Chemistry and materials laboratories dry samples in vacuum ovens, rotary evaporators and concentrators. The vapour they draw off is wet and often corrosive. Oil-sealed pumps foul with it, and ordinary dry pumps lose their vacuum when condensate gathers inside. These users need an oil-free diaphragm vacuum pump for the bench that clears its own condensate while the vessel stays under vacuum.

It runs all day beside the apparatus, and one person carries it between benches. If a diaphragm tears, liquid must not reach the wiring. Users open the gas path themselves to rinse it. It plugs into an earthed 230 V, 50 Hz socket and takes laboratory hose of 10 mm bore at inlet and outlet.

The price class is upper middle: chemical resistance and life come before cost, but it has to sell against other bench pumps. The maker builds laboratory equipment, 3,000 of these a year, assembled by hand. It can pay for modest tools, but not for one large tool for the pump's whole body.

| Target or limit | Value |
|---|---|
| Free air flow | at least 30 L/min |
| Ultimate vacuum | 12 mbar or lower |
| Pressure that the gas path must bear | 1 bar gauge |
| Vapours | water, ethanol, acetone |
| Length x width x height, handle down, without the mains cord and its entry | 380 x 210 x 270 mm |
| Mass | at most 15 kg |
| Power input | at most 300 W |
| Room | 5 to 40 °C, continuous running |
| Openings | no entry for a 12 mm test finger |
| Carrying handle | bears three times the pump's weight |

# The design

## Why one chamber is not enough
Flow and vacuum pull apart. A stroke of 7 mm on a diaphragm of 72.5 mm effective diameter (the mean of its 58 mm crown and 87 mm clamping circle) sweeps 28.9 cm³. At 1,400 rpm that is 40.5 L/min, and 34 L/min if the chamber fills to 84%.

I estimate the volume left at the top of the stroke, ports included, at 2.9 cm³. One stage then compresses (28.9 + 2.9) / 2.9 = 11 times and stops near 92 mbar. Two heads in parallel would double the flow and stop at the same 92. In series they reach 1,013 / 11² = 8.4 mbar with perfect valves. So there are two equal heads in series, joined by an outside tube of 10 mm.

## Where the heads go
A motor with two shaft ends drives one head at each end. The heads stand upright, 166 mm apart. Laid out sideways, one to each flank, they would be too wide: the crown lies 91 mm from the shaft and 38 mm of plates lie beyond it, so the pair would span 258 mm against a limit of 210.

The space between the heads takes the handle. The timer hangs on the left flank, opposite the hose barbs.

## Drive without oil
Each eccentric, 3.5 mm off centre, carries a sealed 6005 bearing in a die-cast rod. The rod screws straight to the diaphragm. A separate guide for the rod would add a sliding joint that has to run dry; here the diaphragm guides the rod's top, which leans by only asin(3.5 / 91) = 2.2°.

Full vacuum on one head pulls with 0.1013 x 4,130 = 418 N, or 1,460 N mm at the shaft. The motor gives 900 N mm continuously. The eccentrics therefore stand 180° apart, and the rotor's inertia carries the peaks. I estimate the mean load below 600 N mm. Steel counterweights of 7.94 mm plate sit beside the eccentrics.

## Holding the dead volume down
The gap over the crown is set to 0.4 mm. At 0.8 mm the crown alone would add π x 29² x 0.4 = 1.06 cm³. Each stage would then compress 8.3 times, and the pump would stop near 15 mbar. The tolerances of housing, motor and rod all shift this gap, so shims under each diaphragm take them up after a depth gauge reading.

A steel core of 56 mm keeps the crown flat. The chamber roof follows the diaphragm's shape at the top of its stroke.

## What the vapour touches
The diaphragm is fluoro-rubber on aramid fabric, with a 0.25 mm PTFE film towards the gas. The valve plates are PTFE. In stainless steel the same plates would add about 3 kg and take the pump to 16 kg, over the limit.

PTFE creeps, so plain screws would go slack. Each of the six M5 head screws presses through disc springs with about 1 kN. At 1 bar the gas lifts a head with 0.1 x π x 46.7² = 685 N, against 6 kN of clamping.

The valves are die-cut discs of perfluoro-rubber with a flap in the middle, clamped between the plates. Barbs, elbows and union nuts are moulded in PFA, and the link tube is FEP.

## Drying under vacuum
Air let in at the inlet would sweep the heads but spoil the vessel's vacuum. A constant bleed would cost vacuum all the time. Instead a small solenoid valve admits filtered air below the first suction disc. The air presses that disc shut and blows liquid on through both heads. Bursts of about 2 s in every 40 s are my starting point. The timer board is drawn without its circuit. Until one is worked out that times the bursts, with a trimmer for their length and one for the pause, the pump misses its need to clear its own condensate.

## A body from two extrusions
A cast body would need the large tool that the brief rules out. The body can keep one section from end to end, so the housing is a 122 mm square aluminium extrusion, 302 mm long, with 4 mm flanks and an 8 mm deck that takes the head screws. A second extrusion, 33 mm high, is the base. Both are sawn, milled, tapped and powder coated.

The housing's floor falls into two gutters. Four drains lead from there through the base's outer channels to the bench, while the wiring keeps to the middle channel. Leads pass the floor in glands.

Covers with grilles close the ends. A 90 mm fan in a 94 mm shroud blows along the motor's fins.

## A handle that sinks
A fixed bow with 32 mm of finger room above the heads would stand at 265 mm: inside the limit, but 26 mm above everything else on the pump. This handle slides 43 mm up between two guides and sinks flush, which leaves the vent coil as the highest point, at 239 mm. Lugs on its legs stop against the guides.

## How each family is made
At 3,000 a year, moulds pay for covers, fan, handle, guides, timer box and fittings; these want draft and even walls. Rods, head seats, support discs and top plates are die-cast, with the fits machined. PTFE cannot be injection moulded, so its plates are milled from sintered stock, with straight drillings and round inside corners. Eccentrics are turned, with their bearing seats ground.

Motor, bearings, solenoid valve, switches, capacitor, 24 V supply, glands and fasteners are bought.

## Order of assembly
Motor, eccentrics, rods, counterweights and fan are built up on the bench and slid into the housing from the front. At mid-stroke the rods pass about 2 mm under the deck. The motor is screwed down from below, and the terminal block goes on.

Head seats follow, then the diaphragms with their support discs and shims, screwed into the rods. Plates, valves, link tube and top plates are stacked and clamped. Guides, handle, vent valve and timer box come next, then the base and the covers. The last connections are made through a hatch in the base.

## Check against the brief
- **Flow, 30 L/min:** to be tested. It needs 74% filling; I expect 84%.
- **Vacuum, 12 mbar:** to be tested. The 8.4 mbar assumes perfect valves, and the fabric's stiffness shifts the dead volume.
- **Clearing its own condensate:** missed until the timer board has its circuit. The bursts then have to be tested with the vessel under vacuum.
- **1 bar gauge:** the clamping force is ample; tightness is to be tested.
- **Vapours:** water, ethanol and acetone suit the materials, to be tested. Acetone would swell valve discs of FKM, and PVDF fittings are doubtful in it. The discs and the vent valve's seat are therefore perfluoro-rubber, and the fittings PFA; both cost more. Perfluoro-rubber stiffens in the cold, so the vacuum has to be tested at 5 °C too. PFA is softer than PVDF: at 1 bar the gas pushes on a fitting with 0.1 x π x 8² = 20 N, and the threads have to be tested at that. The test must also show that the PTFE film keeps acetone from the diaphragm's FKM. Ethanol and acetone can also ignite: whether leaks or the air bursts make an explosive mixture near a spark has to be worked out.
- **Size:** met, at 340 x 189 x 239 mm against 380 x 210 x 270 mm.
- **Mass:** met, at 12.9 kg against 15 kg.
- **Power:** met by rating, at 245 W for the motor and little more than 10 W for the 24 V supply, against 300 W.
- **40 °C room, continuous:** to be tested. I estimate the motor's case at about 92 °C. The rods' bearing seats stay tight only up to 80 °C, so their temperature has to be worked out; above that they need a tighter fit.
- **Test finger:** met; the grille gaps are 7 mm at most.
- **Handle at three times 127 N:** to be tested. Lifted level, each of the four lugs takes 95 N and shears the guide at 4.8 MPa; lifted at one end, two lugs take up to 190 N each, which makes 9.5 MPa.
- **Torn diaphragm:** missed at the motor, to be tested elsewhere. Gutters, drains and glands keep liquid from the wiring under the floor; above it, the motor and the sheathed leads can be splashed. Those leads have sheaths of FEP, which withstands acetone. A grommet of 7 mm bore would leave the timer's 6 mm lead loose where it leaves the housing; a lip of 5 mm bore at its inner end grips and seals it. The motor's IP44 case is rated for splashed water only, so a spill test has to show that the case and its lead entry keep solvent out. The miss stays open until a splash guard covers the motor and leads; none is drawn yet.
- **Opening to rinse:** to be tested. On each head a user undoes six capped screws and a centre screw, and must then set the disc springs right again.
- **Life, running all day:** not shown. The hours that diaphragms, valve discs and bearing grease last have to be tested.
- **Socket and hose:** met by an earthed CEE 7/7 plug and two barbs, 11.6 mm over their crests for hose of 10 mm bore.
- **Cost:** not costed.

The weakest spot is the joint between the PTFE plates. Vacuum pulls the lower plate down, and a centre screw on springs holds it up. I estimate that the joint still opens 0.11 mm when new and 0.17 mm after creep, out of the discs' 0.3 mm of squeeze. The 0.13 mm left must be proved to seal; if it doesn't, the lower plate has to be stiffer.

design.py (build123d, millimetres) builds the pieces and their assembly, and ends with product, the parts list, where each made piece names the folder of its shop programs. Its other words: bodies: what moves as one, the first standing still; joins: how the copies of a body hold; joints: a tree, each at 0 in the pose drawn; holds_by: the pair that keeps a setting, or hand, or load; stops: copies that meet at the end of a range; loops: pins that close a linkage; followers: pushed along until they touch; springs: their two ends; cables: drawn only; order: each copy with the way it comes from, and how far; show: about six seconds of the product at work; flexes: a piece that bends as the hinge; bends: pressed aside as the other moves; in_place: wound, tied or threaded where it sits; limbs: a latch, tab or flap that bends as part of its piece; yearly: how many are made in a year; spec: the ratings, loads, sizes and flows of such a product. Part 1 of 2:

FILE: design.py
"""Two-stage self-drying diaphragm vacuum pump, 34 L/min. The grille faces -y, the hose barbs +x."""
from math import asin, cos, degrees, radians, sin, sqrt, tan

from build123d import *

# Housing and base
width, length, foot_h, base_h = 122, 302, 8, 33
seam_z = foot_h + base_h
deck_z = seam_z + width
axis_z = 93
flank_t, deck_t, floor_t, rail_t = 4, 8, 5, 8
floor_x, gutter_xs, gutter_t = 22, (31, 40), 3  # the floor sheds liquid into two gutters, clear of the wiring under it
drain_d, drain_x, drain_y = 6.6, 36, 100  # from the gutters through the base's empty side channels to the bench
base_wall, base_floor, port_d = 3, 4, 2.8
upper_x, upper_z, lower_x, lower_zs = 51, 156, 28, (13, 34)  # cover screws
neck_hole_d, lean_rib = 30, (4, 9)  # a rib each side keeps a loose rod under its opening
wire_hole_d, lead_d, floor_glands = 9, 6, [(12, 132), (-12, 132)]  # for the leads of motor and timer
hatch_y, hatch_opening, hatch_r, hatch_size, hatch_t, hatch_pitch = 81, (44, 70), 6, (56, 94), 2, 82  # under the fuse and terminals
foot_d, foot_web, foot_x, foot_y = 20, 4, 48, 120
tie_x, tie_y = 52, 138  # base screws
# Covers
cover_edge, cover_crown, cover_wall, pad_z = 7, 15.5, 2.5, 15
slats, slat_pitch, slat_t, groove_depth, grille_d, bar_x = 10, 9.8, 3, 3.5, 103, 26
switch_z, switch_hole, gland_z, gland_d = 22.5, (22, 19.2), 24, 16
shroud_d, shroud_len, shroud_gap = 94, 16, 36  # round the fan; the housing's floor closes its gap
# Drive: 7 stroke x 73 effective diameter = 29 cm3 a turn, 34 L/min at 1400 rpm and 84 % filling
throw, rod_len = 3.5, 60
motor_d, motor_len, motor_x, motor_y, motor_fins = 92, 136, 48, 45, 24
shaft_d, key_w, key_top, fan_shaft_d = 14, 5, 9.3, 8  # DIN 6885 key 5 x 5
bearing_bore, bearing_d, bearing_w, ring_d = 25, 47, 12, 32  # bearing 6005-2RS C4
flange_d, flange_t, journal_len, eye_d, eye_w, stem_d = 30, 4, 17, 56, 20, 15
eye_groove, journal_groove = (49.5, 1.85), (23.9, 1.3)  # circlips DIN 472 47 and DIN 471 25
eye_bore, lip_d, stud_tap, stud_drill, stud_mouth = bearing_d - 0.03, 42, 17, 21, 9.5  # P7 seat, tight to 80 C; the two fits take 0.02 of the bearing's C4 play
weight_r, weight_hub_r, weight_t = 30, 16, 7.94
fan_d, fan_hub_d, fan_h, fan_y, blades, blade_arc, blade_angle, blade_t = 90, 40, 20, 130, 5, 52, 21, 2
# Heads
head_y, head_af, head_r, bolt_r, bolt_hole = 83, 104, 6, 50.5, 5.5
seat_h, inter_t, head_t, top_t, cap_t = 21, 13, 20, 5, 0.6
seat_deck, roll_r = 6, 4  # the web rolls on the seat's rounded edge
cup_d, cup_h, cup_bore, screw_head_h, springs_h = 12.8, 7, 10.4, 5, 3.1  # each head screw's disc springs: 3.5 free, 1 kN as fitted
cup_side, cup_tip = 4.2, 6.6  # a cup ends in a cone, whose thick middle bears the springs' inner edge
cup_room = (cup_d + 0.4, 4)  # in the head plate; its floor is a cone, which leaves a wall to the ports
centre_bore, centre_recess, centre_springs_h = 12.6, 1.5, 1.4  # the centre screw's: 1.9 free, 500 N as fitted
centre_insert, vent_insert, insert_sunk = (5, 10, 7), (3, 6, 10), 0.3  # thread, outside, length
centre_pilot, vent_pilot = (8.5, 7.5), (5, 11.5)
guide_pin_d, guide_pin_len, guide_pin_at = 4, 10, 22  # the plates of a head go together one way only
shoulder_y = head_y - bearing_w / 2 - flange_t
weight_y = shoulder_y + flange_t + journal_len
nut_ys = (weight_y + 6, weight_y + 23)  # the shaft's M10 threads
clamp_z = deck_z + seat_h
valve_z = clamp_z + inter_t
top_z = valve_z + head_t + top_t
chamber_r, crown_r, fold_h, top_gap = 43.5, 29, 1.8, 0.4  # shims set the gap; rocking takes 0.2 of it
roof_h, roof_r = throw + top_gap, chamber_r + 0.5
roof_flats = {1: 30.5, -1: 29}  # by the inlet's side: vacuum bulges the first stage's web at the top of its stroke
facing_t, fabric_t, web_t = 0.25, 0.35, 1.8  # PTFE film, fabric, and the whole web with its rubber
root_z = -4.3  # where the web's underside runs out into the crown's side
fabric_r = 45.5  # the rubber closes round the fabric's edge, so that no air wicks along it
rim_r, rim_t, rim_seat_r, rim_seat, bead_w, bead_seat = 46.5, 3, 46.7, 1.6, 2, 2.6  # the rim's rubber is squeezed 17 %, its bead lies in a groove
core_d, core_t, core_top, key_hole_d, key_hole_r, key_holes = 56, 6.35, -2, 6.5, 20, 6
neck_d, core_foot, stud_d, stud_len = 14, -9.5, 8, 34
support_d, support_h, support_rim, shim_t = 60, 20, 3, 1.5  # shims of 0.1 to 3 take up the housing's, motor's and rod's scatter
valve_x, valve_y, valve_d, valve_t, window_d, flap_d, flap_neck, flap_swing = 17, 13, 18.5, 1.2, 14.6, 10, 5, 11
recess_d, recess_h, pocket_size, pocket_h = 19, 0.9, (15, 11.5), 2.2  # the disc's rim is squeezed 25 %
gas_d, gas_z, side_hole_d, side_hole_x = 6.5, 7.5, 4.5, 5  # the passage lies level with its port's floor, which drains
seal_d, groove_w, groove_h = 25, 2.8, 1.5  # O-ring 23 x 2
pipe_d, pipe_pitch, pipe_len, collar_d = 13.16, 1.337, 12, 20  # G1/4
port_core, port_taps, port_runout, port_lead_in = 11.8, {1: 14.5, -1: 21}, 2.5, 16.8  # by the side: barb, elbow
port_seats = {1: [(17, 1.2)], -1: [(15.6, 4.2), (13.5, 6.5)]}  # O-ring 13 x 1.5: under the barb's collar, round the elbow's neck
land_d, land_len, neck_len = 15.4, 2, 6.5  # of the elbow
port_z = valve_z + head_t / 2
barb_len, barb_d, barb_root, barb_throat = 34, 11.6, 10.4, 11  # for hose of 10 bore
link_x, tube_d, union_d, union_len, socket_y, spigot_y = 68, 10, 16, 10, 16, 27  # tube 10 x 8, M16 x 1.5
tube_in = 5  # under half a socket's depth: the tube slides into one elbow and comes out of the other
tube_len = 2 * (head_y - valve_y - spigot_y + tube_in)
# Vent valve, on the front head's right slanted face
vent_angle, vent_x, vent_screw_x, vent_screw_z = 30, 7, 7, 6
vent_z, vent_d, vent_reach = 7, 2.5, 21
block_w, block_h, coil_h, plunger_lift = 26, 20, 31, 1.5
# Handle and its guides
handle_w, handle_t, handle_h, handle_rise = 102, 24, top_z - deck_z, 43
leg_t, leg_foot, grip_t = 5.5, 11.5, 11
lug_w, lug_h, lug_lean, lug_x = 3, 11, 1.2, (handle_w - leg_foot) / 2  # leaning, so that only the lifted side takes the cocking
friction_pad, friction_t = (5, 3), 1.2  # squeezed by a third, they rub on the handle's legs and keep it raised
guide_w, guide_y, guide_end, guide_wall, guide_screw = 103, 12.3, 51, 2.5, (26, 24)
# Timer box
box_size, box_h, box_wall, box_y, box_z, lid_edge, lid_crown = (114, 74), 35, 2.5, 69, 100, 4, 7
lid_screw, box_screws, feed_x = (52, 32), [(42, 22), (-42, -22)], -43
box_switch_x, box_switch_z, box_gland_ys, box_gland_z = -23, 19, (-14, 8), 16
board_size, board_t, board_y, board_z, board_screw = (68, 44), 1.6, -10, 9, (30, 18)
# Rocker switches: in each of the two poles a sprung plunger rides over a see-saw contact blade
rocker_z, rocker_swing, rocker_belly, trunnion_d, trunnion_span, pole_x, switch_floor = 1.5, 18, 2, 1.6, 20, 5, -13
click_d, click_sleeve, click_lift = 2.5, 10, 1  # a plunger, its sleeve's depth, and how far it can be pushed in
click_wire, click_coils, click_free, click_fitted, click_rate = 0.35, 9, 8, 6.3, 1.66  # its spring: wire, coils, free and fitted length, N/mm
contact_size, contact_drop, contact_tilt, contact_bead = (3, 14, 0.5), 12, 15, 0.8  # a blade, its axis under the rocker's, its tilt each way, the bead that it rocks on
click_reach = (contact_drop * cos(radians(contact_tilt)) - contact_size[2] - click_d / 2) / cos(radians(contact_tilt + rocker_swing / 2))  # from the rocker's axis to the middle of a plunger's nose
# Electrical units in the base: place along y, and size
units = {"Capacitor": (-88, (36, 50, 24)), "Supply": (-8, (34, 56, 22)), "Terminals": (78, (40, 36, 20))}  # the terminals hang under the housing
base_earth, housing_earths = (14, 132), [(13, 106), (-13, 106)]  # the cord's earth has the first of the housing's to itself

UP = (Align.CENTER, Align.CENTER, Align.MIN)
DOWN = (Align.CENTER, Align.CENTER, Align.MAX)
CUT = Mode.SUBTRACT


def four(x, y):
    return [(i * x, j * y) for j in (-1, 1) for i in (-1, 1)]


bolts = [(bolt_r * sin(radians(a)), bolt_r * cos(radians(a))) for a in range(0, 360, 60)]
deck_holes = [(x, y + s * head_y) for s in (-1, 1) for x, y in bolts] + four(*guide_screw)
cover_screws = [(s * x, z - axis_z) for x, z in [(upper_x, upper_z), *((lower_x, z) for z in lower_zs)] for s in (-1, 1)]
unit_screws = lambda *names: [(0, units[n][0] + s * (units[n][1][1] / 2 + 6)) for n in names for s in (-1, 1)]
tray_screws, terminal_screws = unit_screws("Capacitor", "Supply"), unit_screws("Terminals")
hatch_screws = [(0, hatch_y + s * hatch_pitch / 2) for s in (-1, 1)]
INLETS = (1, -1)  # front, rear: the side, along x, of the suction port; the delivery port lies opposite
valve_places = lambda inlet: [(inlet * valve_x, -valve_y), (-inlet * valve_x, valve_y)]  # suction, delivery
guide_pin = lambda inlet: (inlet * guide_pin_at, guide_pin_at)
head_ports = lambda inlet: [(inlet, -valve_y, head_af / 2 - valve_x + 3), (-inlet, valve_y, head_af / 2 - valve_x + 7)]  # side, y, depth of the passage
crown_radius = lambda span, rise: (span**2 / 4 + rise**2) / (2 * rise)
cover_r, lid_r = crown_radius(width, cover_crown - cover_edge), crown_radius(box_size[0], lid_crown - lid_edge)
screw_seat = lambda x: round(cover_crown - x * x / (2 * cover_r) - 3.5, 1)


def turned(*points):
    """A solid of revolution about z, from (r, z) corners."""
    with BuildPart() as p:
        with BuildSketch(Plane.XZ):
            Polygon(*points, align=None)
        revolve(axis=Axis.Z)
    return p.part


def ring(bore, d, h):
    return turned((bore / 2, 0), (d / 2, 0), (d / 2, h), (bore / 2, h))


def pin(d, z0, z1, draft=1):
    """A round pin of d at z0 that narrows toward z1."""
    return turned((0, z0), (d / 2, z0), (d / 2 - abs(z1 - z0) * tan(radians(draft)), z1), (0, z1))


def drilled(d, depth, thread=0, thread_len=0, point=118):
    """A blind hole along +z with the drill's point; threads are plain."""
    mouth = [(thread / 2, 0), (thread / 2, thread_len), (d / 2, thread_len)] if thread else [(d / 2, 0)]
    return turned((0, 0), *mouth, (d / 2, depth), (0, depth + d / 2 / tan(radians(point / 2))))


def slab(size, r, z0, z1, draft=0, at=(0, 0)):
    """A rounded rectangle at z0 that narrows toward z1."""
    with BuildPart() as p:
        with BuildSketch(Plane.XY.offset(z0)), Locations(at):
            RectangleRounded(*size, r) if r else Rectangle(*size)
        extrude(amount=z1 - z0, taper=draft)
    return p.part


def hexagon(af, r=0, sides=6):
    with BuildSketch() as s:
        RegularPolygon(af / 2, sides, major_radius=False, rotation=30)
        if r:
            fillet(s.vertices(), r)
    return s.sketch


def crowned(radius, top):
    """All that lies under a face that is curved about y."""
    return Solid.make_cylinder(radius, 200, Plane((0, 100, top - radius), x_dir=(1, 0, 0), z_dir=(0, -1, 0)))


def housing_section():
    with BuildSketch() as s:
        with Locations((0, seam_z + width / 2)):
            RectangleRounded(width, width, 1)
        with BuildSketch(mode=CUT) as room:
            x, high, rib = width / 2 - flank_t, deck_z - deck_t, neck_hole_d / 2 + 1.5
            floor = [(floor_x, seam_z + floor_t), *((u, seam_z + gutter_t) for u in gutter_xs), (gutter_xs[1] + 1, seam_z + rail_t), (x, seam_z + rail_t)]
            deck = [(x, high - 3), (upper_x - 3, high - 3), (upper_x - 3, high), (rib + lean_rib[0], high), (rib + lean_rib[0], high - lean_rib[1]), (rib, high - lean_rib[1]), (rib, high)]
            half = floor + deck
            Polygon(*half, *((-u, v) for u, v in half[::-1]), align=None)
            fillet(room.vertices(), 1)
        with Locations((-upper_x, upper_z), (upper_x, upper_z)):
            Circle(port_d / 2, mode=CUT)
            Rectangle(port_d / 2, 5, align=(Align.CENTER, Align.MAX), mode=CUT)
    return s.sketch


def make_housing():
    with BuildPart() as p:
        extrude(Plane.XZ * housing_section(), length / 2, both=True)
        with Locations(Plane.XY.offset(deck_z)):
            with Locations((0, -head_y), (0, head_y)):
                Cylinder(neck_hole_d / 2, deck_t + 1, align=DOWN, mode=CUT)
            with Locations(deck_holes):
                Cylinder(5 / 2, deck_t + 1, align=DOWN, mode=CUT)
        with Locations(Plane.XY.offset(seam_z)):
            for d, places in (6.6, four(motor_x, motor_y)), (drain_d, four(drain_x, drain_y)), (4, four(tie_x, tie_y) + terminal_screws + housing_earths), (12, floor_glands):
                with Locations(places):
                    Cylinder(d / 2, rail_t + 1, align=UP, mode=CUT)
        with Locations(BOX):
            for d, places in (4, box_screws), (wire_hole_d, [(feed_x, 0)]):
                with Locations(places):
                    Cylinder(d / 2, flank_t + 1, align=DOWN, mode=CUT)
    return p.part


def base_section():
    with BuildSketch() as s:
        with Locations((0, foot_h + base_h / 2)):
            RectangleRounded(width, base_h, 1)
            with Locations((0, base_floor)):
                Rectangle(width - 2 * base_wall, base_h, mode=CUT)
            with GridLocations(2 * lower_x, 0, 2, 1):
                Rectangle(base_wall, base_h)
        for side in -1, 1:
            with Locations([(side * lower_x, z) for z in lower_zs]):
                Circle(4)
                Circle(port_d / 2, mode=CUT)
                Rectangle(port_d / 2, 5, rotation=-side * 55, align=(Align.CENTER, Align.MIN), mode=CUT)
    return s.sketch


def make_base():
    with BuildPart() as p:
        extrude(Plane.XZ * base_section(), length / 2, both=True)
        with Locations(Plane((0, 0, foot_h), z_dir=(0, 0, -1), x_dir=(1, 0, 0))), Locations(four(tie_x, tie_y)):
            CounterSinkHole(4.5 / 2, 9 / 2, base_floor + 1, 90)
        with Locations(Plane.XY.offset(foot_h)):
            for d, places in (4, four(foot_x, foot_y) + tray_screws + hatch_screws + [base_earth]), (drain_d, four(drain_x, drain_y)):
                with Locations(places):
                    Cylinder(d / 2, base_floor + 1, align=UP, mode=CUT)
            add(slab(hatch_opening, hatch_r, 0, base_floor + 1, at=(0, hatch_y)), mode=CUT)
    return p.part


def make_hatch():
    with BuildPart() as p:
        with BuildSketch():
            RectangleRounded(*hatch_size, 4)
            with GridLocations(0, hatch_pitch, 1, 2):
                Circle(4.5 / 2, mode=CUT)
        extrude(amount=hatch_t)
    return p.part


def cover_walls(rear):
    """Behind a cover, three ribs shut the wiring off from the grille and the gutters; the front one also carries the fan's shroud"""
    low, high = lower_zs[0] - axis_z, seam_z - axis_z
    with BuildPart() as p:
        add(slab((2 * lower_x + 2.4, 2.8), 0, cover_crown, -1, 0.6, (0, high)))
        with GridLocations(2 * lower_x, 0, 2, 1):
            add(slab((2.4, high - low), 0, cover_crown, -1, 0.6, (0, (low + high) / 2)))
        if not rear:
            add(pin(grille_d + 2 * cover_wall, cover_crown, -1) - pin(shroud_d - 1, -2, cover_crown + 1))
    return p.part


def cover_room(rear=False):
    """The hollow behind a cover."""
    middle, band = (foot_h + deck_z) / 2 - axis_z, (slats + 1) * slat_pitch - slat_t + 2 * cover_wall
    back = [(x, cover_crown - groove_depth - cover_wall - x * x / (2 * cover_r)) for x in (-width / 2, -bar_x, bar_x, width / 2)]
    with BuildPart() as behind_slats:
        with BuildSketch(Plane.XZ):
            Polygon((-width / 2, -1), (width / 2, -1), *back[::-1], align=None)
        extrude(amount=band, both=True)
    with BuildPart() as p:
        add(slab((width - 2 * cover_wall, deck_z - foot_h - 2 * cover_wall), 1, 0, cover_crown, 1, (0, middle)))
        add(crowned(cover_r - cover_wall, cover_crown - cover_wall), mode=Mode.INTERSECT)
        add(slab((2 * width, band), 0, cover_crown, -1, 1) - behind_slats.part, mode=CUT)
        add(slab((36, 40), 0, pad_z - cover_wall, cover_crown, at=(0, switch_z - axis_z)), mode=CUT)
        with Locations(cover_screws):
            add(pin(12, cover_crown, -1, 1.5), mode=CUT)
        add(cover_walls(rear), mode=CUT)
    return p.part


def make_cover(rear=False):
    with BuildPart() as gaps:  # eleven grooves, open inside the grille's circle but for three upright bars
        with GridLocations(0, slat_pitch, 1, slats + 1):
            add(slab((2 * width, slat_pitch - slat_t + 0.2), 0, cover_crown + 1, 1, 1))
        add(crowned(cover_r - groove_depth, cover_crown - groove_depth) - pin(grille_d, cover_crown + 2, 0), mode=CUT)
        with GridLocations(bar_x, 0, 3, 1):
            bars = add(slab((slat_t + 0.4, (slats - 1) * slat_pitch), 0, 0, cover_crown, 1), mode=Mode.PRIVATE)
        add([bars & crowned(cover_r - 2, cover_crown - 2), split(cover_walls(rear), Plane.XY.offset(cover_wall), Keep.BOTTOM, mode=Mode.PRIVATE)], mode=CUT)
    with BuildPart() as p:
        add(slab((width, deck_z - foot_h), 3, 0, cover_crown + 1, 1, (0, (foot_h + deck_z) / 2 - axis_z)))
        add(crowned(cover_r, cover_crown), mode=Mode.INTERSECT)
        fillet(p.faces().sort_by(Axis.Z)[-1].edges(), 1)
        add([gaps.part, cover_room(rear)], mode=CUT)
        if not rear:
            add(pin(shroud_d + 4.4, 0, -shroud_len) - pin(shroud_d, -shroud_len, 1) - slab((shroud_gap, 20), 0, -shroud_len, 1, 1, (0, -shroud_d / 2)))
        for x, y in cover_screws:
            with Locations((x, y)):
                add([pin(8, cover_crown, screw_seat(x)), pin(4.2, cover_crown, -1, 0.5)], mode=CUT)
        with Locations((0, (gland_z if rear else switch_z) - axis_z)):
            add(slab((34, 40), 0, pad_z, cover_crown + 1, at=(0, -4)), mode=CUT)
            add(pin(gland_d + 0.4, pad_z, pad_z - 3) if rear else slab(switch_hole, 0, pad_z, pad_z - 3), mode=CUT)
    return p.part


def make_foot():
    with BuildPart() as p:
        add(turned((2.1, 0), (foot_d / 2, 0), (foot_d / 2 - 1, foot_h), (4.6, foot_h), (4.4, foot_web), (2.1, foot_web)))
        fillet(p.edges().filter_by(GeomType.CIRCLE).group_by(Axis.Z)[-1].sort_by(SortBy.RADIUS)[-1], 1.5)
    return p.part


def keyed_bore():
    with BuildSketch() as s:
        Circle(shaft_d / 2)
        Rectangle(key_top, key_w, align=(Align.MIN, Align.CENTER))
    return s.sketch


def make_eccentric():
    with BuildPart() as p:
        with Locations((throw, 0)):
            Cylinder(flange_d / 2, flange_t, align=UP)
            Cylinder((bearing_bore + 0.01) / 2, flange_t + journal_len, align=UP)  # k5 seat of bearing 6005
        chamfer(p.edges().sort_by(Axis.Z)[-1], 0.5)
        add(Pos(throw, 0, flange_t + bearing_w) * ring(journal_groove[0], flange_d, journal_groove[1]), mode=CUT)
        extrude(keyed_bore(), flange_t + journal_len, mode=CUT)
    return p.part


def make_counterweight():
    with BuildPart() as p:
        with BuildSketch() as s:
            Circle(weight_r)
            Rectangle(weight_r, 2 * weight_r, align=(Align.MIN, Align.CENTER), mode=CUT)
            Circle(weight_hub_r)
            fillet(s.vertices().filter_by(lambda v: abs(v.X) < 0.01), 3)
            offset(keyed_bore(), 0.1, kind=Kind.INTERSECTION, mode=CUT)
        extrude(amount=weight_t)
    return p.part


def rod_blank():
    """The rod's outside; it is parted at z = 0."""
    with BuildPart() as p:
        add(pin(eye_d, 0, eye_w / 2, 1.5))
        with BuildSketch():
            Polygon((-20, 17), (20, 17), (stem_d / 2 - 2, rod_len - 4), (2 - stem_d / 2, rod_len - 4), align=None)
        extrude(amount=2, taper=2)
        add(slab((4.5, 20), 0, 0, stem_d / 2 - 1, 3, (0, eye_d / 2 + 5)))
        mirror(about=Plane.XY)
        add(Pos(0, rod_len) * Rot(90, 0, 0) * turned((0, 0), (stem_d / 2, 0), (stem_d / 2, 21), (3, 25), (0, 25)))
    return p.part


def make_rod():
    with BuildPart() as p:
        add(rod_blank())
        with Locations((0, 0, eye_w / 2)):
            CounterBoreHole(lip_d / 2, eye_bore / 2, (eye_w + bearing_w) / 2)
        add(Pos(0, 0, bearing_w / 2) * ring(lip_d, *eye_groove), mode=CUT)
        with Locations(Pos(0, rod_len) * Rot(90, 0, 0)):
            add([drilled(6.8, stud_drill, stud_d, stud_tap, 140), pin(stud_mouth, 0, 2, 45)], mode=CUT)
    return p.part


def blade_sector():
    """The prism that one blade fills, seen along the shaft."""
    with BuildPart() as p:
        with BuildSketch() as s:
            Circle(fan_d / 2)
            reach = fan_d * tan(radians(blade_arc / 2))
            Polygon((0, 0), (fan_d, -reach), (fan_d, reach), align=None, mode=Mode.INTERSECT)
            fillet(s.vertices().group_by(Axis.X)[-1].filter_by(lambda v: abs(v.Y) > 1), 7)
            Circle(fan_hub_d / 2 - 1.2, mode=CUT)
        extrude(amount=fan_h)
    return p.part


def make_fan():
    blade = split(split(blade_sector(), BLADE.offset(-blade_t / 2)), BLADE.offset(blade_t / 2), Keep.BOTTOM)
    heel = split(blade_sector(), BLADE, Keep.BOTTOM) & pin(fan_hub_d + 0.6, fan_h, 0, 0.6)  # the hub's draft is reversed behind each blade
    with BuildPart() as p:
        add(pin(fan_hub_d, 0, fan_h, 0.6))
        fillet(p.edges().sort_by(Axis.Z)[-1], 1.5)
        with PolarLocations(0, blades):
            add([blade, heel])
        add(pin(fan_hub_d - 4.4, 0, fan_h - 2.5), mode=CUT)
        add(pin(12.5, fan_h - 2, 7))
        fillet(p.edges().filter_by_position(Axis.Z, fan_h - 2.51, fan_h - 2.49).filter_by(lambda e: e.is_closed), 0.8)
        add(pin(fan_shaft_d + 0.25, 7, fan_h - 2.5, 0.55) - slab((2, 9), 0, fan_h - 2.5, 6, 0.55, (fan_shaft_d / 2 + 0.03, 0)), mode=CUT)  # bore with a flat
        Hole(4.4 / 2)
    return p.part


def seat_room():
    with BuildPart() as p:
        with BuildSketch() as room:
            add(hexagon(head_af - 6))
            with PolarLocations(bolt_r + 1, 6, 90):
                Circle(5.5, mode=CUT)
            fillet(room.vertices().filter_by(lambda v: Vector(v).length > bolt_r - 2), 2.5)
        extrude(amount=seat_h - seat_deck, taper=2.5)
        fillet(p.edges().group_by(Axis.Z)[-1], 1.5)
    return p.part


def make_seat():
    """The diaphragm's rim lies flush with its top, and stands clear for the fingers at the top of the stroke."""
    mouth, ledge, groove = chamber_r - roll_r, seat_h - rim_seat, seat_h - bead_seat
    with BuildPart() as p:
        extrude(Pos(0, 0, seat_h) * hexagon(head_af, head_r), -seat_h, taper=-1)
        add(seat_room(), mode=CUT)
        with BuildSketch(Plane.XZ) as opening:
            Polygon((0, 0), (mouth, 0), (mouth, ledge), (rim_seat_r - bead_w, ledge), (rim_seat_r - bead_w, groove), (rim_seat_r, groove), (rim_seat_r, seat_h), (0, seat_h), align=None)
            fillet(opening.vertices().sort_by_distance((mouth, ledge, 0))[0], roll_r)
        revolve(axis=Axis.Z, mode=CUT)
        with Locations(bolts):
            add(pin(bolt_hole, 0, seat_h, 0), mode=CUT)
    return p.part


def make_support():
    """The disc that backs the diaphragm's whole crown."""
    r = support_d / 2
    with BuildPart() as p:
        with BuildSketch(Plane.XZ) as s:
            Polygon((5, 0), (r, 0), (r, -support_rim), (11, -support_rim - 0.5), (8, -6.5), (stem_d / 2 - 0.3, -support_h), (4.15, -support_h), align=None)
            fillet(s.vertices().sort_by_distance((r, 0, 0))[0], 1.2)
        revolve(axis=Axis.Z)
    return p.part


def make_core():
    """A steel disc that keeps the crown flat; the rubber keys through its holes."""
    with BuildPart() as p:
        with BuildSketch(Plane.XY.offset(core_top)):
            Circle(core_d / 2)
            Circle(stud_d / 2 + 0.05, mode=CUT)
            with PolarLocations(key_hole_r, key_holes):
                Circle(key_hole_d / 2, mode=CUT)
        extrude(amount=-core_t)
    return p.part


def make_stud():
    r, foot = stud_d / 2, core_foot - stud_len
    return turned((0, core_top), (r, core_top), (r, core_top - core_t), (neck_d / 2, core_top - core_t), (neck_d / 2, core_foot), (r, core_foot), (r, foot + 0.8), (r - 0.8, foot), (0, foot))


def fold(z):
    """Points across the web, z under its face. The fold gives it the length for the stroke, and bulges the way that vacuum pulls."""
    return [(crown_r + (chamber_r - crown_r) * k / 6, z + fold_h * sin(radians(30 * k)) ** 2) for k in range(7)]


def ply(top, t, r):
    """One layer of the diaphragm, as moulded, at mid-stroke."""
    with BuildPart() as p:
        with BuildSketch(Plane.XZ):
            with BuildLine():
                for z in top, top - t:
                    Spline(fold(z), tangents=[(1, 0), (1, 0)])
                Polyline((crown_r, top), (0, top), (0, top - t), (crown_r, top - t))
                Polyline((chamber_r, top), (r, top), (r, top - t), (chamber_r, top - t))
            make_face()
        revolve(axis=Axis.Z)
    return p.part


def make_facing():
    return ply(0, facing_t, rim_r)


def make_fabric():
    return ply(-facing_t, fabric_t, fabric_r)


def make_diaphragm():
    """The rubber. It is vulcanised onto the core, and through the fabric's weave onto the etched film."""
    top, under, bead = -facing_t - fabric_t, fold(-web_t)[1:], rim_seat_r - bead_w + 0.2
    with BuildPart() as p:
        with BuildSketch(Plane.XZ):
            with BuildLine():
                Spline(fold(top), tangents=[(1, 0), (1, 0)])
                Polyline((chamber_r, top), (fabric_r, top), (fabric_r, -facing_t), (rim_r, -facing_t), (rim_r, -rim_t), (bead + 0.2, -rim_t), (bead, -web_t), under[-1])
                web = Spline(under, tangents=[(1, 0.3), (1, 0)])
                root = TangentArc(under[0], (crown_r + 0.6, root_z), tangent=-(web % 0))
                Polyline(root @ 1, (crown_r + 0.4, core_foot), (0, core_foot), (0, top), (crown_r, top))
            make_face()
        revolve(axis=Axis.Z)
        add([make_core(), make_stud(), pin(stud_d + 1, core_top, core_top - core_t, 0)], mode=CUT)
    return p.part


def make_valve():
    """Clamped by its rim; the flap in its middle lies shut by its own spring."""
    with BuildPart() as p:
        with BuildSketch():
            Circle(valve_d / 2)
            with BuildSketch(mode=CUT) as slot:
                Circle(window_d / 2)
                Circle(flap_d / 2, mode=CUT)
                Rectangle(flap_neck, window_d, align=(Align.CENTER, Align.MAX), mode=CUT)
                fillet(slot.vertices().filter_by(lambda v: v.Y < -1), 0.6)
        extrude(amount=valve_t / 2, both=True)
    return p.part


def valve_pocket(depth):
    """Sunk into z = 0: the room that a flap opens into, and two holes in its floor."""
    with BuildPart() as p:
        with BuildSketch():
            SlotOverall(*pocket_size)
        extrude(amount=-pocket_h)
        with GridLocations(2 * side_hole_x, 0, 2, 1):
            Cylinder(side_hole_d / 2, depth, align=DOWN)
    return p.part


def roof_arcs(inlet):
    """The roof follows the diaphragm at the top of its stroke: a flat, a hollow arc, and roll_r into the rim. Gives the flat, that arc's radius and the steepest slope."""
    span = roof_r - roof_flats[inlet]
    both = crown_radius(2 * span, roof_h)
    return roof_flats[inlet], both - roll_r, asin(span / both)


def make_intermediate(inlet):
    flat, hollow, slope = roof_arcs(inlet)
    suction, delivery = valve_places(inlet)
    with BuildPart() as p:
        extrude(hexagon(head_af, head_r), inter_t)
        with BuildSketch(Plane.XZ):
            with BuildLine():
                Polyline((roof_r, 0), (0, 0), (0, roof_h), (flat, roof_h))
                flank = JernArc((flat, roof_h), (1, 0), hollow, -degrees(slope))
                TangentArc(flank @ 1, (roof_r, 0), tangent=flank % 1)
            make_face()
        revolve(axis=Axis.Z, mode=CUT)
        with Locations(bolts):
            Hole(bolt_hole / 2)
        with Locations(delivery):
            Hole(gas_d / 2)
        with Locations(Plane.XY.offset(inter_t)):
            Cylinder(centre_pilot[0] / 2, centre_pilot[1], align=DOWN, mode=CUT)
            add(Pos(guide_pin(inlet)) * Rot(180, 0, 0) * drilled(guide_pin_d - 0.1, guide_pin_len / 2), mode=CUT)
            add(Pos(*suction, -recess_h) * valve_pocket(inter_t), mode=CUT)
            with Locations(suction, delivery):
                Cylinder(recess_d / 2, recess_h, align=DOWN, mode=CUT)
                add(Pos(0, 0, -groove_h) * ring(seal_d - groove_w, seal_d + groove_w, groove_h), mode=CUT)
        if inlet == INLETS[0]:  # room air enters behind the suction valve
            add([VENT * Pos(0, vent_reach) * pin(vent_d, 0, vent_z, 0), VENT * Pos(0, 0, vent_z) * Rot(-90, 0, 0) * drilled(vent_d, vent_reach + 1.5)], mode=CUT)
            add([VENT * Pos(s * vent_screw_x, 0, vent_screw_z) * Rot(-90, 0, 0) * drilled(*vent_pilot) for s in (-1, 1)], mode=CUT)
    return p.part


def make_head(inlet):
    suction, delivery = valve_places(inlet)
    with BuildPart() as p:
        extrude(hexagon(head_af, head_r), head_t)
        Hole(bolt_hole / 2)
        with Locations(bolts):
            Hole(bolt_hole / 2)
            add(Pos(0, 0, head_t) * Rot(180, 0, 0) * drilled(*cup_room, point=90), mode=CUT)
        add(Pos(suction) * pin(gas_d, 0, gas_z, 0), mode=CUT)
        add(Pos(delivery) * Rot(180, 0, 0) * valve_pocket(gas_z), mode=CUT)
        add(Pos(guide_pin(inlet)) * drilled(guide_pin_d + 0.2, guide_pin_len / 2 + 1), mode=CUT)
        for side, y, depth in head_ports(inlet):
            add(Pos(side * head_af / 2, y, gas_z) * Rot(0, -90 * side, 0) * drilled(gas_d, depth), mode=CUT)
            with Locations(Pos(side * head_af / 2, y, head_t / 2) * Rot(0, -90 * side, 0)):
                add([drilled(port_core, port_taps[side] + port_runout, pipe_d, port_taps[side]), pin(port_lead_in, 0, 1, 45), *(pin(d, 0, deep, 0) for d, deep in port_seats[side])], mode=CUT)
    return p.part


def make_top_plate():
    """A cup under each corner holds a screw's disc springs below its cap."""
    floor = top_t - cap_t - screw_head_h - springs_h
    with BuildPart() as p:
        extrude(hexagon(head_af, head_r), top_t, taper=2)
        fillet(p.edges().group_by(Axis.Z)[-1], 0.6)
        add([pin(centre_bore, top_t, top_t - centre_recess, 3), pin(bolt_hole + 0.5, top_t, 0, 3)], mode=CUT)
        with Locations(bolts):
            add(turned((0, 0), (cup_d / 2, 0), (cup_d / 2 - 0.15, -cup_side), (cup_tip / 2, -cup_h), (0, -cup_h)))
            add([pin(cup_bore, floor, top_t, -3), pin(bolt_hole, -cup_h, floor, -3)], mode=CUT)
        with PolarLocations(bolt_r - cup_bore / 2, 6, 90):  # notches to prise the caps out
            add(slab((4.6, 3), 0.8, top_t, top_t - 1.5, 5), mode=CUT)
    return p.part


def make_barb():
    crests = [point for z in (barb_len - 17, barb_len - 11.5, barb_len - 6) for point in ((barb_root / 2, z), (barb_d / 2, z + 0.6))]
    with BuildPart() as p:
        extrude(Pos(0, 0, 5) * hexagon(17), 7)
        add(turned((0, 0), (9.3, 0), (9.3, 10.4), (8, 12), (0, 12)), mode=Mode.INTERSECT)
        add(turned((0, -pipe_len), (pipe_d / 2, -pipe_len), (pipe_d / 2, 0), (collar_d / 2, 0), (collar_d / 2, 1.2), (9.3, 2), (9.3, 5), (barb_root / 2, 5), *crests, (barb_root / 2 - 0.2, barb_len), (0, barb_len)))
        add(turned((0, -pipe_len), (4.6, -pipe_len), (4.4, barb_throat - 3), (gas_d / 2, barb_throat), (gas_d / 2 + 0.2, barb_len), (0, barb_len)), mode=CUT)
    return p.part


def elbow_bores():
    reach = link_x - head_af / 2
    first = turned((0, -neck_len - pipe_len), (4.2, -neck_len - pipe_len), (3.85, reach + 4), (0, reach + 4))
    second = turned((0, 0), (3.4, 0), (3.6, socket_y), (5.1, socket_y), (5.2, spigot_y), (0, spigot_y))
    return first, Pos(0, 0, reach) * Rot(-90, 0, 0) * second


def make_elbow():
    """It seals on its plain neck, so it can be turned back by up to one turn to face the other elbow."""
    reach, end = link_x - head_af / 2, -neck_len - pipe_len
    with BuildPart() as p:
        add(turned((0, end), (pipe_d / 2, end), (pipe_d / 2, -land_len), (land_d / 2, -land_len), (land_d / 2, 0),
                   (collar_d / 2, 0), (collar_d / 2, 3), (7, 3.2), (7, reach + 6.8), (0, reach + 7)))
        fillet(p.edges().filter_by(GeomType.CIRCLE).sort_by(Axis.Z)[-1], 3)
        add(Pos(0, 0, reach) * Rot(-90, 0, 0) * turned((0, 0), (6, 0), (6, socket_y - 3), (union_d / 2, socket_y - 1), (union_d / 2, spigot_y), (0, spigot_y)))
        add(elbow_bores(), mode=CUT)
    return p.part


def make_union_nut():
    with BuildPart() as p:
        add(pin(21, -union_len, 3.5))
        with PolarLocations(10, 12):
            add(pin(2, -union_len, 2.5))
        r = tube_d / 2 + 0.15  # the cone squeezes an O-ring onto the tube and the elbow's end
        add(turned((0, -union_len), (union_d / 2, -union_len), (union_d / 2, 0), (r + 1.9, 0), (r, 1.9), (r, 3.5), (0, 3.5)), mode=CUT)
    return p.part


def make_tube():
    return ring(8, tube_d, tube_len)


def leaning(x, w, h):
    """Corners of a lug, or of a pocket beside it, whose top leans toward the handle's middle."""
    lean = lug_lean * h / lug_h / 2
    return [(x + u * w / 2 - v * lean, 1 + lug_h / 2 + v * h / 2) for u, v in ((-1, -1), (1, -1), (1, 1), (-1, 1))]


def make_handle():
    x, inner = handle_w / 2, handle_w / 2 - leg_t
    belly = crown_radius(2 * inner, grip_t - 4)
    under = lambda u: handle_h - grip_t + u * u / (2 * belly) + 2
    with BuildPart() as p:
        with BuildSketch() as outline:
            Rectangle(handle_w, handle_h, align=(Align.CENTER, Align.MIN))
            fillet(outline.vertices().group_by(Axis.Y)[-1], 2.5)
            with BuildSketch(mode=CUT):
                half = [(x - leg_foot, 0), (x - leg_foot, 15), (inner, 33), (inner, handle_h)]
                Polygon(*half, *((-u, v) for u, v in half[::-1]), align=None)
                with Locations((0, handle_h - grip_t + belly)):
                    Circle(belly, mode=CUT)
            fillet(outline.vertices().filter_by(lambda v: abs(abs(v.X) - inner) < 0.01), 1)
        extrude(amount=handle_t / 2, taper=0.8)
        with BuildSketch(Plane.XY.offset(handle_t / 2)):
            for u in range(7, 38, 6):
                Polygon((u - 2, under(u - 2)), (u + 2, under(u + 2)), (u + 2, handle_h - 2), (u - 2, handle_h - 2), align=None)
            with Locations((x - leg_t / 2, 39), (x - leg_t / 2, 51)):
                Rectangle(1.7, 10)
            Polygon((x - leg_foot + 2, lug_h + 2), (x - 2, lug_h + 2), (x - 2, 32), (inner + 1.9, 32), (x - leg_foot + 2, 15), align=None)
            for side in -1, 1:
                Polygon(*leaning(lug_x + side * (lug_w / 2 + 1.1), 2, lug_h - 3), align=None)
            mirror(about=Plane.YZ)
            with Locations((0, handle_h - grip_t / 2)):
                Circle(3.2)
        extrude(amount=1.2 - handle_t / 2, taper=0.5, mode=CUT)
        with BuildSketch(Plane.XY.offset(handle_t / 2)) as lugs:  # they guide the handle and stop its rise
            Polygon(*leaning(lug_x, lug_w, lug_h), align=None)
            fillet(lugs.vertices(), 0.5)
            mirror(about=Plane.YZ)
        extrude(amount=4, taper=0.8)
        with Locations([(s * (x + 0.4), handle_h - 5 - 2 * k) for s in (-1, 1) for k in range(8)]):  # finger grips
            add(pin(1.5, handle_t / 2, 0, 0.5), mode=CUT)
        mirror(about=Plane.XY)
    return p.part


def guide_block():
    """A guide's outside: it fills the room between the handle and one head."""
    with BuildPart() as p:
        add(slab((guide_w, guide_end - guide_y), 0.8, 0, handle_h, 0.5, (0, (guide_end + guide_y) / 2)))
        extrude(Pos(0, head_y) * hexagon(head_af + 1.2, head_r), handle_h, taper=-0.5, mode=CUT)
        for side in -1, 1:
            edge = Solid.make_box(3, 100, 3, Plane((side * (guide_w / 2 - 1) - 1.5, 0, handle_h - 2)))
            add(edge - Solid.make_cylinder(2.01, 100, Plane((side * (guide_w / 2 - 2.5), 0, handle_h - 2), z_dir=(0, 1, 0))), mode=CUT)
    return p.part


def make_guide():
    x, y = guide_screw
    with BuildPart() as room:
        add(slab((guide_w - 2 * guide_wall, guide_end), 1.5, 0, handle_h - guide_wall, 0.5, (0, guide_y + guide_wall + guide_end / 2)))
        fillet(room.edges().group_by(Axis.Z)[-1], 0.8)
        with Locations((-x, y), (x, y)):
            add([pin(10.6, handle_h, 0, 0.5), pin(14, handle_h, handle_h - 9), slab((2.6, y - guide_y), 0, handle_h, 0, 0.5, (0, (guide_y - y) / 2))], mode=CUT)
    with BuildPart() as p:
        add(guide_block())
        add(room.part, mode=CUT)
        with Locations((-x, y), (x, y)):
            add([pin(6.4, handle_h, 0, 0.5), pin(10.2, handle_h, handle_h - 6)], mode=CUT)
        with BuildSketch(Plane.XZ.offset(1 - guide_y)), Locations((-lug_x, 0), (lug_x, 0)):  # the lugs' tracks
            Trapezoid(lug_w + lug_lean + 1.3, lug_h + 1 + handle_rise, 89.45, align=(Align.CENTER, Align.MIN))
        extrude(amount=-guide_wall - 2, mode=CUT)
    return p.part


def make_box():
    inside = [v - 2 * box_wall for v in box_size]
    with BuildPart() as p:
        add(slab(box_size, 5, box_h, 0, 1))
        add(slab(inside, 2.5, box_h, box_wall, 1), mode=CUT)
        with Locations(four(*lid_screw)):
            add(pin(8, 1, box_h, 0.5))
            add([pin(2.4, box_h, box_h - 13, 0.55), pin(4.6, 0, box_h - 15, 0.5)], mode=CUT)
        with Locations([(x, y + board_y) for x, y in four(*board_screw)]):
            add(pin(6.5, 1, board_z))
            add(pin(2.4, board_z, box_wall + 0.3, 0.55), mode=CUT)
        with Locations(box_screws):
            add(pin(10, 1, 4))
            Hole(4.5 / 2)
        with Locations((feed_x, 0)):  # clears the grommet in the housing's flank
            Hole(16 / 2)
        add(box_openings(), mode=CUT)
    return p.part


def box_openings(out=1):
    """The switch's cut-out in the top, and two gland holes in the front."""
    top = Pos(box_switch_x, box_size[1] / 2, box_switch_z) * Rot(-90, 0, 0) * slab(switch_hole, 0, out, -4)
    return [top, *(Pos(box_size[0] / 2, y, box_gland_z) * Rot(0, 90, 0) * pin(12.4, out, -4, 0) for y in box_gland_ys)]


def lid_room():
    with BuildPart() as p:
        add(slab([v - 2 * box_wall for v in box_size], 2.5, 0, lid_crown, 1))
        add(crowned(lid_r - box_wall, lid_crown - box_wall), mode=Mode.INTERSECT)
        with Locations(four(*lid_screw)):
            add(pin(11, lid_crown, 0), mode=CUT)
    return p.part


def make_lid():
    with BuildPart() as p:
        add(slab(box_size, 5, 0, lid_crown + 1, 1))
        add(crowned(lid_r, lid_crown), mode=Mode.INTERSECT)
        add(lid_room(), mode=CUT)
        with Locations(four(*lid_screw)):
            Hole(3.2 / 2)
        with Locations(four(lid_screw[0] + 3.5, lid_screw[1] + 3.5)):
            add(slab((14, 14), 3.5, lid_crown, 2, 1), mode=CUT)
    return p.part


def make_board():
    with BuildPart() as p:
        Box(*board_size, board_t, align=UP)
        with Locations(four(*board_screw)):
            Hole(3.2 / 2)
    return p.part


# Bought parts
def pan_screw(d, long, head, high, tip=0.3):
    with BuildPart() as p:
        add(turned((0, -long), (d / 2 - min(tip, 0.4 * d), -long), (d / 2, tip - long), (d / 2, 0), (head / 2, 0), (head / 2, 0.45 * high), (0.3 * head, high), (0, high)))
        with PolarLocations(0, 2, angular_range=180):
            add(slab((0.55 * head, 0.22 * d), 0, high, 0.3 * high), mode=CUT)
    return p.part


def socket_screw(d, long, key, sunk=False):
    head = [(d / 2, -0.62 * d), (1.12 * d, 0), (0, 0)] if sunk else [(d / 2, 0), (0.75 * d + 0.5, 0), (0.75 * d + 0.5, d), (0, d)]
    with BuildPart() as p:
        add(turned((0, -long), (d / 2, -long), *head))
        extrude(Pos(0, 0, head[-1][1]) * hexagon(key), -0.44 * d, mode=CUT)
    return p.part


def make_insert(size):
    bore, d, long = size
    return ring(bore, d, -long)


def nut(d, af, h):
    with BuildPart() as p:
        extrude(hexagon(af), h)
        Hole(d / 2)
    return p.part


def o_ring(bore, cord):
    return Solid.make_torus((bore + cord) / 2, cord / 2)


def circlip(bore, d, t):
    return ring(bore, d, t) - slab((3, d / 2), 0, 0, t, at=(0, -d / 2))


def make_cap():
    with BuildPart() as p:
        Cylinder(cup_bore / 2 + 0.1, cap_t, align=UP)
        extrude(hexagon(4.04), -2)
    return p.part


def make_motor():
    with BuildPart() as p:
        Cylinder(motor_d / 2, motor_len)
        chamfer(p.edges().filter_by(GeomType.CIRCLE), 8)
        with PolarLocations(motor_d / 2, motor_fins):
            Box(8, 7, motor_len, mode=CUT)
        Cylinder(20, 2 * shoulder_y - 2)
        Hole(20.1 / 2)
        with Locations([Pos(x, seam_z + rail_t - axis_z, z) * Rot(-90, 0, 0) for x, z in four(motor_x, motor_y)]):
            Box(14, 16, axis_z - seam_z - rail_t, align=UP)
            add(drilled(5, 18, 6, 15), mode=CUT)
        with Locations((-motor_d / 2, 0, 0)):  # sealed box that the lead comes from
            Box(12, 14, 44)
    return p.part


def make_shaft():
    (seat, tail), end = nut_ys, fan_y + fan_h - 2.5
    half = [(10, shoulder_y), (shaft_d / 2 - 0.01, shoulder_y), (shaft_d / 2 - 0.01, seat), (5, seat), (5, tail)]
    with BuildPart() as p:
        add(turned((0, -tail), *((r, -z) for r, z in half[::-1]), *half, (fan_shaft_d / 2, tail), (fan_shaft_d / 2, end), (0, end)))
        add(slab((2, 8), 0, fan_y, end, at=(fan_shaft_d / 2, 0)), mode=CUT)
        add(Pos(0, 0, end) * Rot(180, 0, 0) * drilled(3.3, 10, 4, 8), mode=CUT)
        add([turn * KEY * make_key() for turn in (Location(), Rot(0, 180, 0))], mode=CUT)
    return p.part


def make_key():
    with BuildPart() as p:
        with BuildSketch():
            SlotOverall(25, key_w)
        extrude(amount=key_w)
    return p.part


def make_switch():
    with BuildPart() as p:
        add([slab((24, 21), 1, 1, 3), slab([v - 0.2 for v in switch_hole], 0, 1, -15)])
        with GridLocations(switch_hole[0], 0, 2, 1):  # snap wings
            add(slab((1, 8), 0, -cover_wall - 0.1, -7, 5))
        add(slab((17.4, 15.4), 0, 3, switch_floor), mode=CUT)
        with Locations((0, 0, rocker_z)):
            Cylinder(trunnion_d / 2 + 0.02, trunnion_span + 0.2, rotation=(0, 90, 0), mode=CUT)
            wall = slab((2, 16), 0, -rocker_belly, switch_floor - rocker_z)  # between the poles; its ridged top stops the rocker both ways
            add(split(wall, Plane(Rot(-rocker_swing, 0, 0)).offset(-rocker_belly), Keep.BOTTOM, mode=Mode.PRIVATE))
        with Locations([pole * Pos(0, 0, -contact_drop) for pole in POLES]):  # the terminals' inner ends: cradle, rest and fixed contact
            wide, long, _ = contact_size
            add(slab((wide + 1.8, 2), 0, -0.35, -3))
            Cylinder(contact_bead + 0.02, wide + 0.2, rotation=(0, 90, 0), mode=CUT)
            add([Rot(-s * contact_tilt, 0, 0) * slab((wide, 1), 0, 0, -2, at=(0, s * (long - 1) / 2)) for s in (-1, 1)])
        with GridLocations(2 * pole_x, 8, 2, 2):
            add(slab((4.8, 0.8), 0, -15, -22))
    return p.part


def make_rocker():
    with BuildPart() as p:
        with BuildSketch(Plane.YZ):
            Polygon((-7, 2.8), (-6, -rocker_belly), (6, -rocker_belly), (7, 2.8), (6.4, 5.2), (0, 3.2), (-7, 3.2), align=None)
        extrude(amount=17.3 / 2, both=True)
        Cylinder(trunnion_d / 2, trunnion_span, rotation=(0, 90, 0))
        with GridLocations(2 * pole_x, 0, 2, 1):
            add(CLICK * pin(click_d + 1.7, 0, click_sleeve, 0))
            add(CLICK * pin(click_d + 0.1, 0, click_sleeve, 0), mode=CUT)
    return p.part


def make_rocker_plunger():
    with BuildPart() as p:
        Cylinder(click_d / 2, click_reach - click_fitted, align=DOWN)
        Sphere(click_d / 2, arc_size1=0, align=UP)
    return p.part


def make_contact_blade():
    with BuildPart() as p:
        Cylinder(contact_bead, contact_size[0], rotation=(0, 90, 0))
        split(bisect_by=Plane.XY, keep=Keep.BOTTOM)
        Box(*contact_size, align=UP)
    return p.part


def make_boot():
    with BuildPart() as p:
        add([slab((29, 26), 3, 0, 3.5), slab((27, 24), 3, 3.5, 7.6, 20)])
        add([slab((24.2, 21.2), 1, 1, 3.5), slab((24.2, 21.2), 2, 3.5, 7.1, 12), slab(switch_hole, 0, 0, 1)], mode=CUT)
    return p.part


def make_gland(d, af, bore, coils=0):
    guard = [point for k in range(coils) for r in [d / 2 - 0.3 - 0.25 * k] for point in ((r, 20 + 6 * k), (r, 24 + 6 * k), (r - 2, 24 + 6 * k), (r - 2, 26 + 6 * k))]
    with BuildPart() as p:
        add(turned((0, -8), (d / 2, -8), (d / 2, 20), *guard, (0, 20 + 6 * coils)))
        add([nut(d, af, 4), Pos(0, 0, 7) * nut(d, af, 10)])
        Hole(bore / 2)
    return p.part


def make_blank_plug():
    return turned((0, -8), (6, -8), (6, 0), (8, 0), (8, 2), (7, 3), (0, 3)) - slab((12, 1.5), 0, 1.5, 3)


def make_grommet():
    lip, r = lead_d / 2, wire_hole_d / 2  # the lip's bore of 5 is stretched by the lead, which it seals
    return turned((lip, -1.5), (r + 1.5, -1.5), (r + 1.5, 0), (r, 0), (r, flank_t), (r + 1.5, flank_t), (r + 1.5, flank_t + 1.5), (3.5, flank_t + 1.5), (3.5, -0.5), (lip, -0.5))


def make_unit(size):
    """A potted unit with two screw lugs."""
    with BuildPart() as p:
        add([slab(size[:2], 2, 0, size[2]), slab((12, size[1] + 24), 4, 0, 4)])
        with GridLocations(0, size[1] + 12, 1, 2):
            Hole(4.5 / 2)
    return p.part


def make_plug():
    with BuildPart() as p:
        add(turned((0, 0), (5, 0), (7, 18), (18, 28), (18, 50), (0, 50)))
        with GridLocations(19, 0, 2, 1):  # CEE 7/7
            add(pin(4.8, 50, 69, 0))
    return p.part

def make_vent_body():
    """Flange-mounted solenoid valve with its core tube; y = 0 lies on the head."""
    mid, top = -block_w / 2, block_h + 1
    with BuildPart() as p:
        add(slab((block_w, block_w), 0.5, 1, top, at=(0, mid)))
        with Locations((0, mid)):
            add([pin(10, top, top + coil_h, 0), pin(8, top, top + coil_h + 3, 0)])
            add([pin(11, 11, 15, 0), pin(7.1, 11, 11 + 22 + plunger_lift, 0), pin(vent_d, vent_z - 1.5, 11, 0)], mode=CUT)
        with Locations(Pos(0, 0, vent_z) * Rot(90, 0, 0)):
            add([pin(vent_d, 0, -mid + 1.5, 0), pin(7.4, 0, 1.2, 0)], mode=CUT)
        add(slab((block_w, 1.2), 0, inter_t - 0.5, top), mode=CUT)  # it bears on the lower plate only
        with Locations([Pos(s * vent_screw_x, 0, vent_screw_z) * Rot(90, 0, 0) for s in (-1, 1)]):
            add([pin(3.4, 0, block_w, 0), pin(6.6, block_w - 2.5, block_w, 0)], mode=CUT)
        add(FILTER * turned((0, 0), (4, 0), (4, -5.5), (1.5, -5.5), (1.5, -10), (0, -10)), mode=CUT)
    return p.part


def make_coil():
    with BuildPart() as p:
        add(slab((block_w + 2, block_w - 1.6), 3, 0, coil_h, at=(-3, 0)))
        add(Pos(-block_w / 2 - 2.5, 0, coil_h / 2) * Rot(0, -90, 0) * (slab((coil_h, 22), 1, 0, 1.5) + slab((coil_h - 1, 21), 0, 1.5, 8, 35) + slab((18, 12), 1, 8, 13) + pin(7, 13, 18, 0)))
        add(Pos(-2, 0.8 - block_w / 2, coil_h / 2) * Rot(90, 0, 0) * slab((19, 19), 2, 0, -0.5), mode=CUT)
        Hole(10.1 / 2)
    return p.part


def make_coil_nut():
    with BuildPart() as p:
        add(ring(8, 21, 3))
        with PolarLocations(10.7, 36):
            Cylinder(0.6, 3, align=UP, mode=CUT)
    return p.part


def make_filter():
    return turned((1.5, -5), (4, -5), (4, 0), (5.5, 0), (5.5, 20), (6.8, 20), (6.8, 22.5), (1.5, 23.5))


# Places
SHAFT = Plane((0, 0, axis_z), x_dir=(1, 0, 0), z_dir=(0, -1, 0)).location
BOX = Plane((-width / 2, box_y, box_z), x_dir=(0, -1, 0), z_dir=(-1, 0, 0)).location
BLADE = Plane(Pos(0, 0, fan_h / 2) * Rot(blade_angle, 0, 0))
VENT = Rot(0, 0, vent_angle) * Pos(vent_x, -head_af / 2)
FILTER = Pos(-block_w / 2, -block_w / 2, 13) * Rot(0, -90, 0)
KEY = Pos(shaft_d / 2 - 3, 0, shoulder_y + 14) * Rot(0, 90, 0)
ENDS = [Location(), Rot(0, 0, 180)]  # front, rear: the eccentrics stand opposed, at mid-stroke
reach = rod_len + shim_t + support_h - core_foot
lean = degrees(asin(throw / reach))
ROD = SHAFT * Pos(throw, 0, head_y) * Rot(0, 0, lean)
CROWN = ROD * Pos(0, reach) * Rot(-90, 0, 0)
COVER = SHAFT * Pos(0, 0, length / 2)
HEADS = [Pos(0, -head_y), Pos(0, head_y)]
DISCS = [head * Pos(*at, valve_z - recess_h / 2) * Rot(0, turn, 0) for head, inlet in zip(HEADS, INLETS) for at, turn in zip(valve_places(inlet), (180, 0))]  # suction flaps open downward
VALVE = Pos(0, -head_y, clamp_z) * VENT
COIL = VALVE * Pos(0, -block_w / 2, block_h + 1)
PORTS = [Pos(s * head_af / 2, y * (head_y + s * valve_y), port_z) * Rot(0, 90 * s, 0) * Rot(0, 0, 90 + 90 * y) for s in (1, -1) for y in (-1, 1)]
UNIONS = [port * Pos(0, spigot_y, link_x - head_af / 2) * Rot(-90, 0, 0) for port in PORTS[2:]]
wall_in = lambda z: (box_h - z) * tan(radians(1))
SWITCHES = [COVER * Pos(0, switch_z - axis_z, pad_z), BOX * Pos(box_switch_x, box_size[1] / 2 - wall_in(box_switch_z), box_switch_z) * Rot(-89, 0, 0)]
POLES = [Pos(s * pole_x, 0, rocker_z) for s in (-1, 1)]
CLICK = Rot(180 + rocker_swing / 2, 0, 0)
PLUNGERS = [switch * pole * CLICK for switch in SWITCHES for pole in POLES]
CONTACTS = [switch * pole * Pos(0, 0, -contact_drop) * Rot(-contact_tilt, 0, 0) for switch in SWITCHES for pole in POLES]
BOX_GLANDS = [BOX * Pos(box_size[0] / 2 - wall_in(box_gland_z), y, box_gland_z) * Rot(0, 91, 0) for y in box_gland_ys]
GLAND = ENDS[1] * COVER * Pos(0, gland_z - axis_z, pad_z)
PLUG = Pos(-150, 250, 18) * Rot(0, -90, 0)
FLIP = Rot(180, 0, 0)
tray_z = foot_h + base_floor
UNDERSIDE = Pos(0, 0, seam_z) * Rot(0, 180, 0)
EARTHS = [Pos(*base_earth, tray_z), *(Pos(at) * UNDERSIDE for at in housing_earths)]
FRICTION_PADS = [end * Pos(0, guide_y, deck_z) * Rot(89.5, 0, 0) * Pos(s * (handle_w - leg_t) / 2, handle_h - 2) for end in ENDS[::-1] for s in (-1, 1)]
VENT_SCREWS = [VALVE * Pos(s * vent_screw_x, 0, vent_screw_z) * Rot(90, 0, 0) for s in (-1, 1)]

if __name__ == "__main__":
    m4, short_m4, cap, valve, foot = pan_screw(4, 8, 8, 3.1), pan_screw(4, 6, 8, 3.1), make_cap(), make_valve(), make_foot()
    cover_screw, head_screw = pan_screw(3.5, 19, 6.6, 2.9, 2.8), socket_screw(5, 65, 4)
    assembly = Compound(children=[
        Location() * make_housing(),  # Housing-1
        Location() * make_base(),  # Base-1
        *[Pos(x, y, foot_h) * FLIP * socket_screw(4, 40, 2.5, True) for x, y in four(tie_x, tie_y)],  # Base screw
        Pos(0, hatch_y, foot_h - hatch_t) * make_hatch(),  # Hatch-1
        *[Pos(x, y, foot_h - hatch_t) * FLIP * short_m4 for x, y in hatch_screws],  # Hatch screw
        *[Pos(x, y, foot_h) * FLIP * foot for x, y in four(foot_x, foot_y)],  # Foot
        *[Pos(x, y, foot_h - foot_web) * FLIP * m4 for x, y in four(foot_x, foot_y)],  # Foot screw
        COVER * make_cover(),  # Front cover-1
        ENDS[1] * COVER * make_cover(rear=True),  # Rear cover-1
        *[end * COVER * Pos(x, y, screw_seat(x)) * cover_screw for end in ENDS for x, y in cover_screws],  # Cover screw
        SHAFT * make_motor(),  # Motor-1
        SHAFT * make_shaft(),  # Motor shaft-1
        *[Pos(x, y, seam_z) * FLIP * ring(6.4, 11, 1.4) for x, y in four(motor_x, motor_y)],  # Motor washer
        *[Pos(x, y, seam_z - 1.4) * FLIP * socket_screw(6, 20, 5) for x, y in four(motor_x, motor_y)],  # Motor screw
        *[end * SHAFT * KEY * make_key() for end in ENDS],  # Key
        *[end * SHAFT * Pos(0, 0, shoulder_y) * make_eccentric() for end in ENDS],  # Eccentric
        *[end * SHAFT * Pos(0, 0, weight_y) * make_counterweight() for end in ENDS],  # Counterweight
        *[end * SHAFT * Pos(0, 0, weight_y + weight_t) * ring(10.5, 20, 2) for end in ENDS],  # Shaft washer
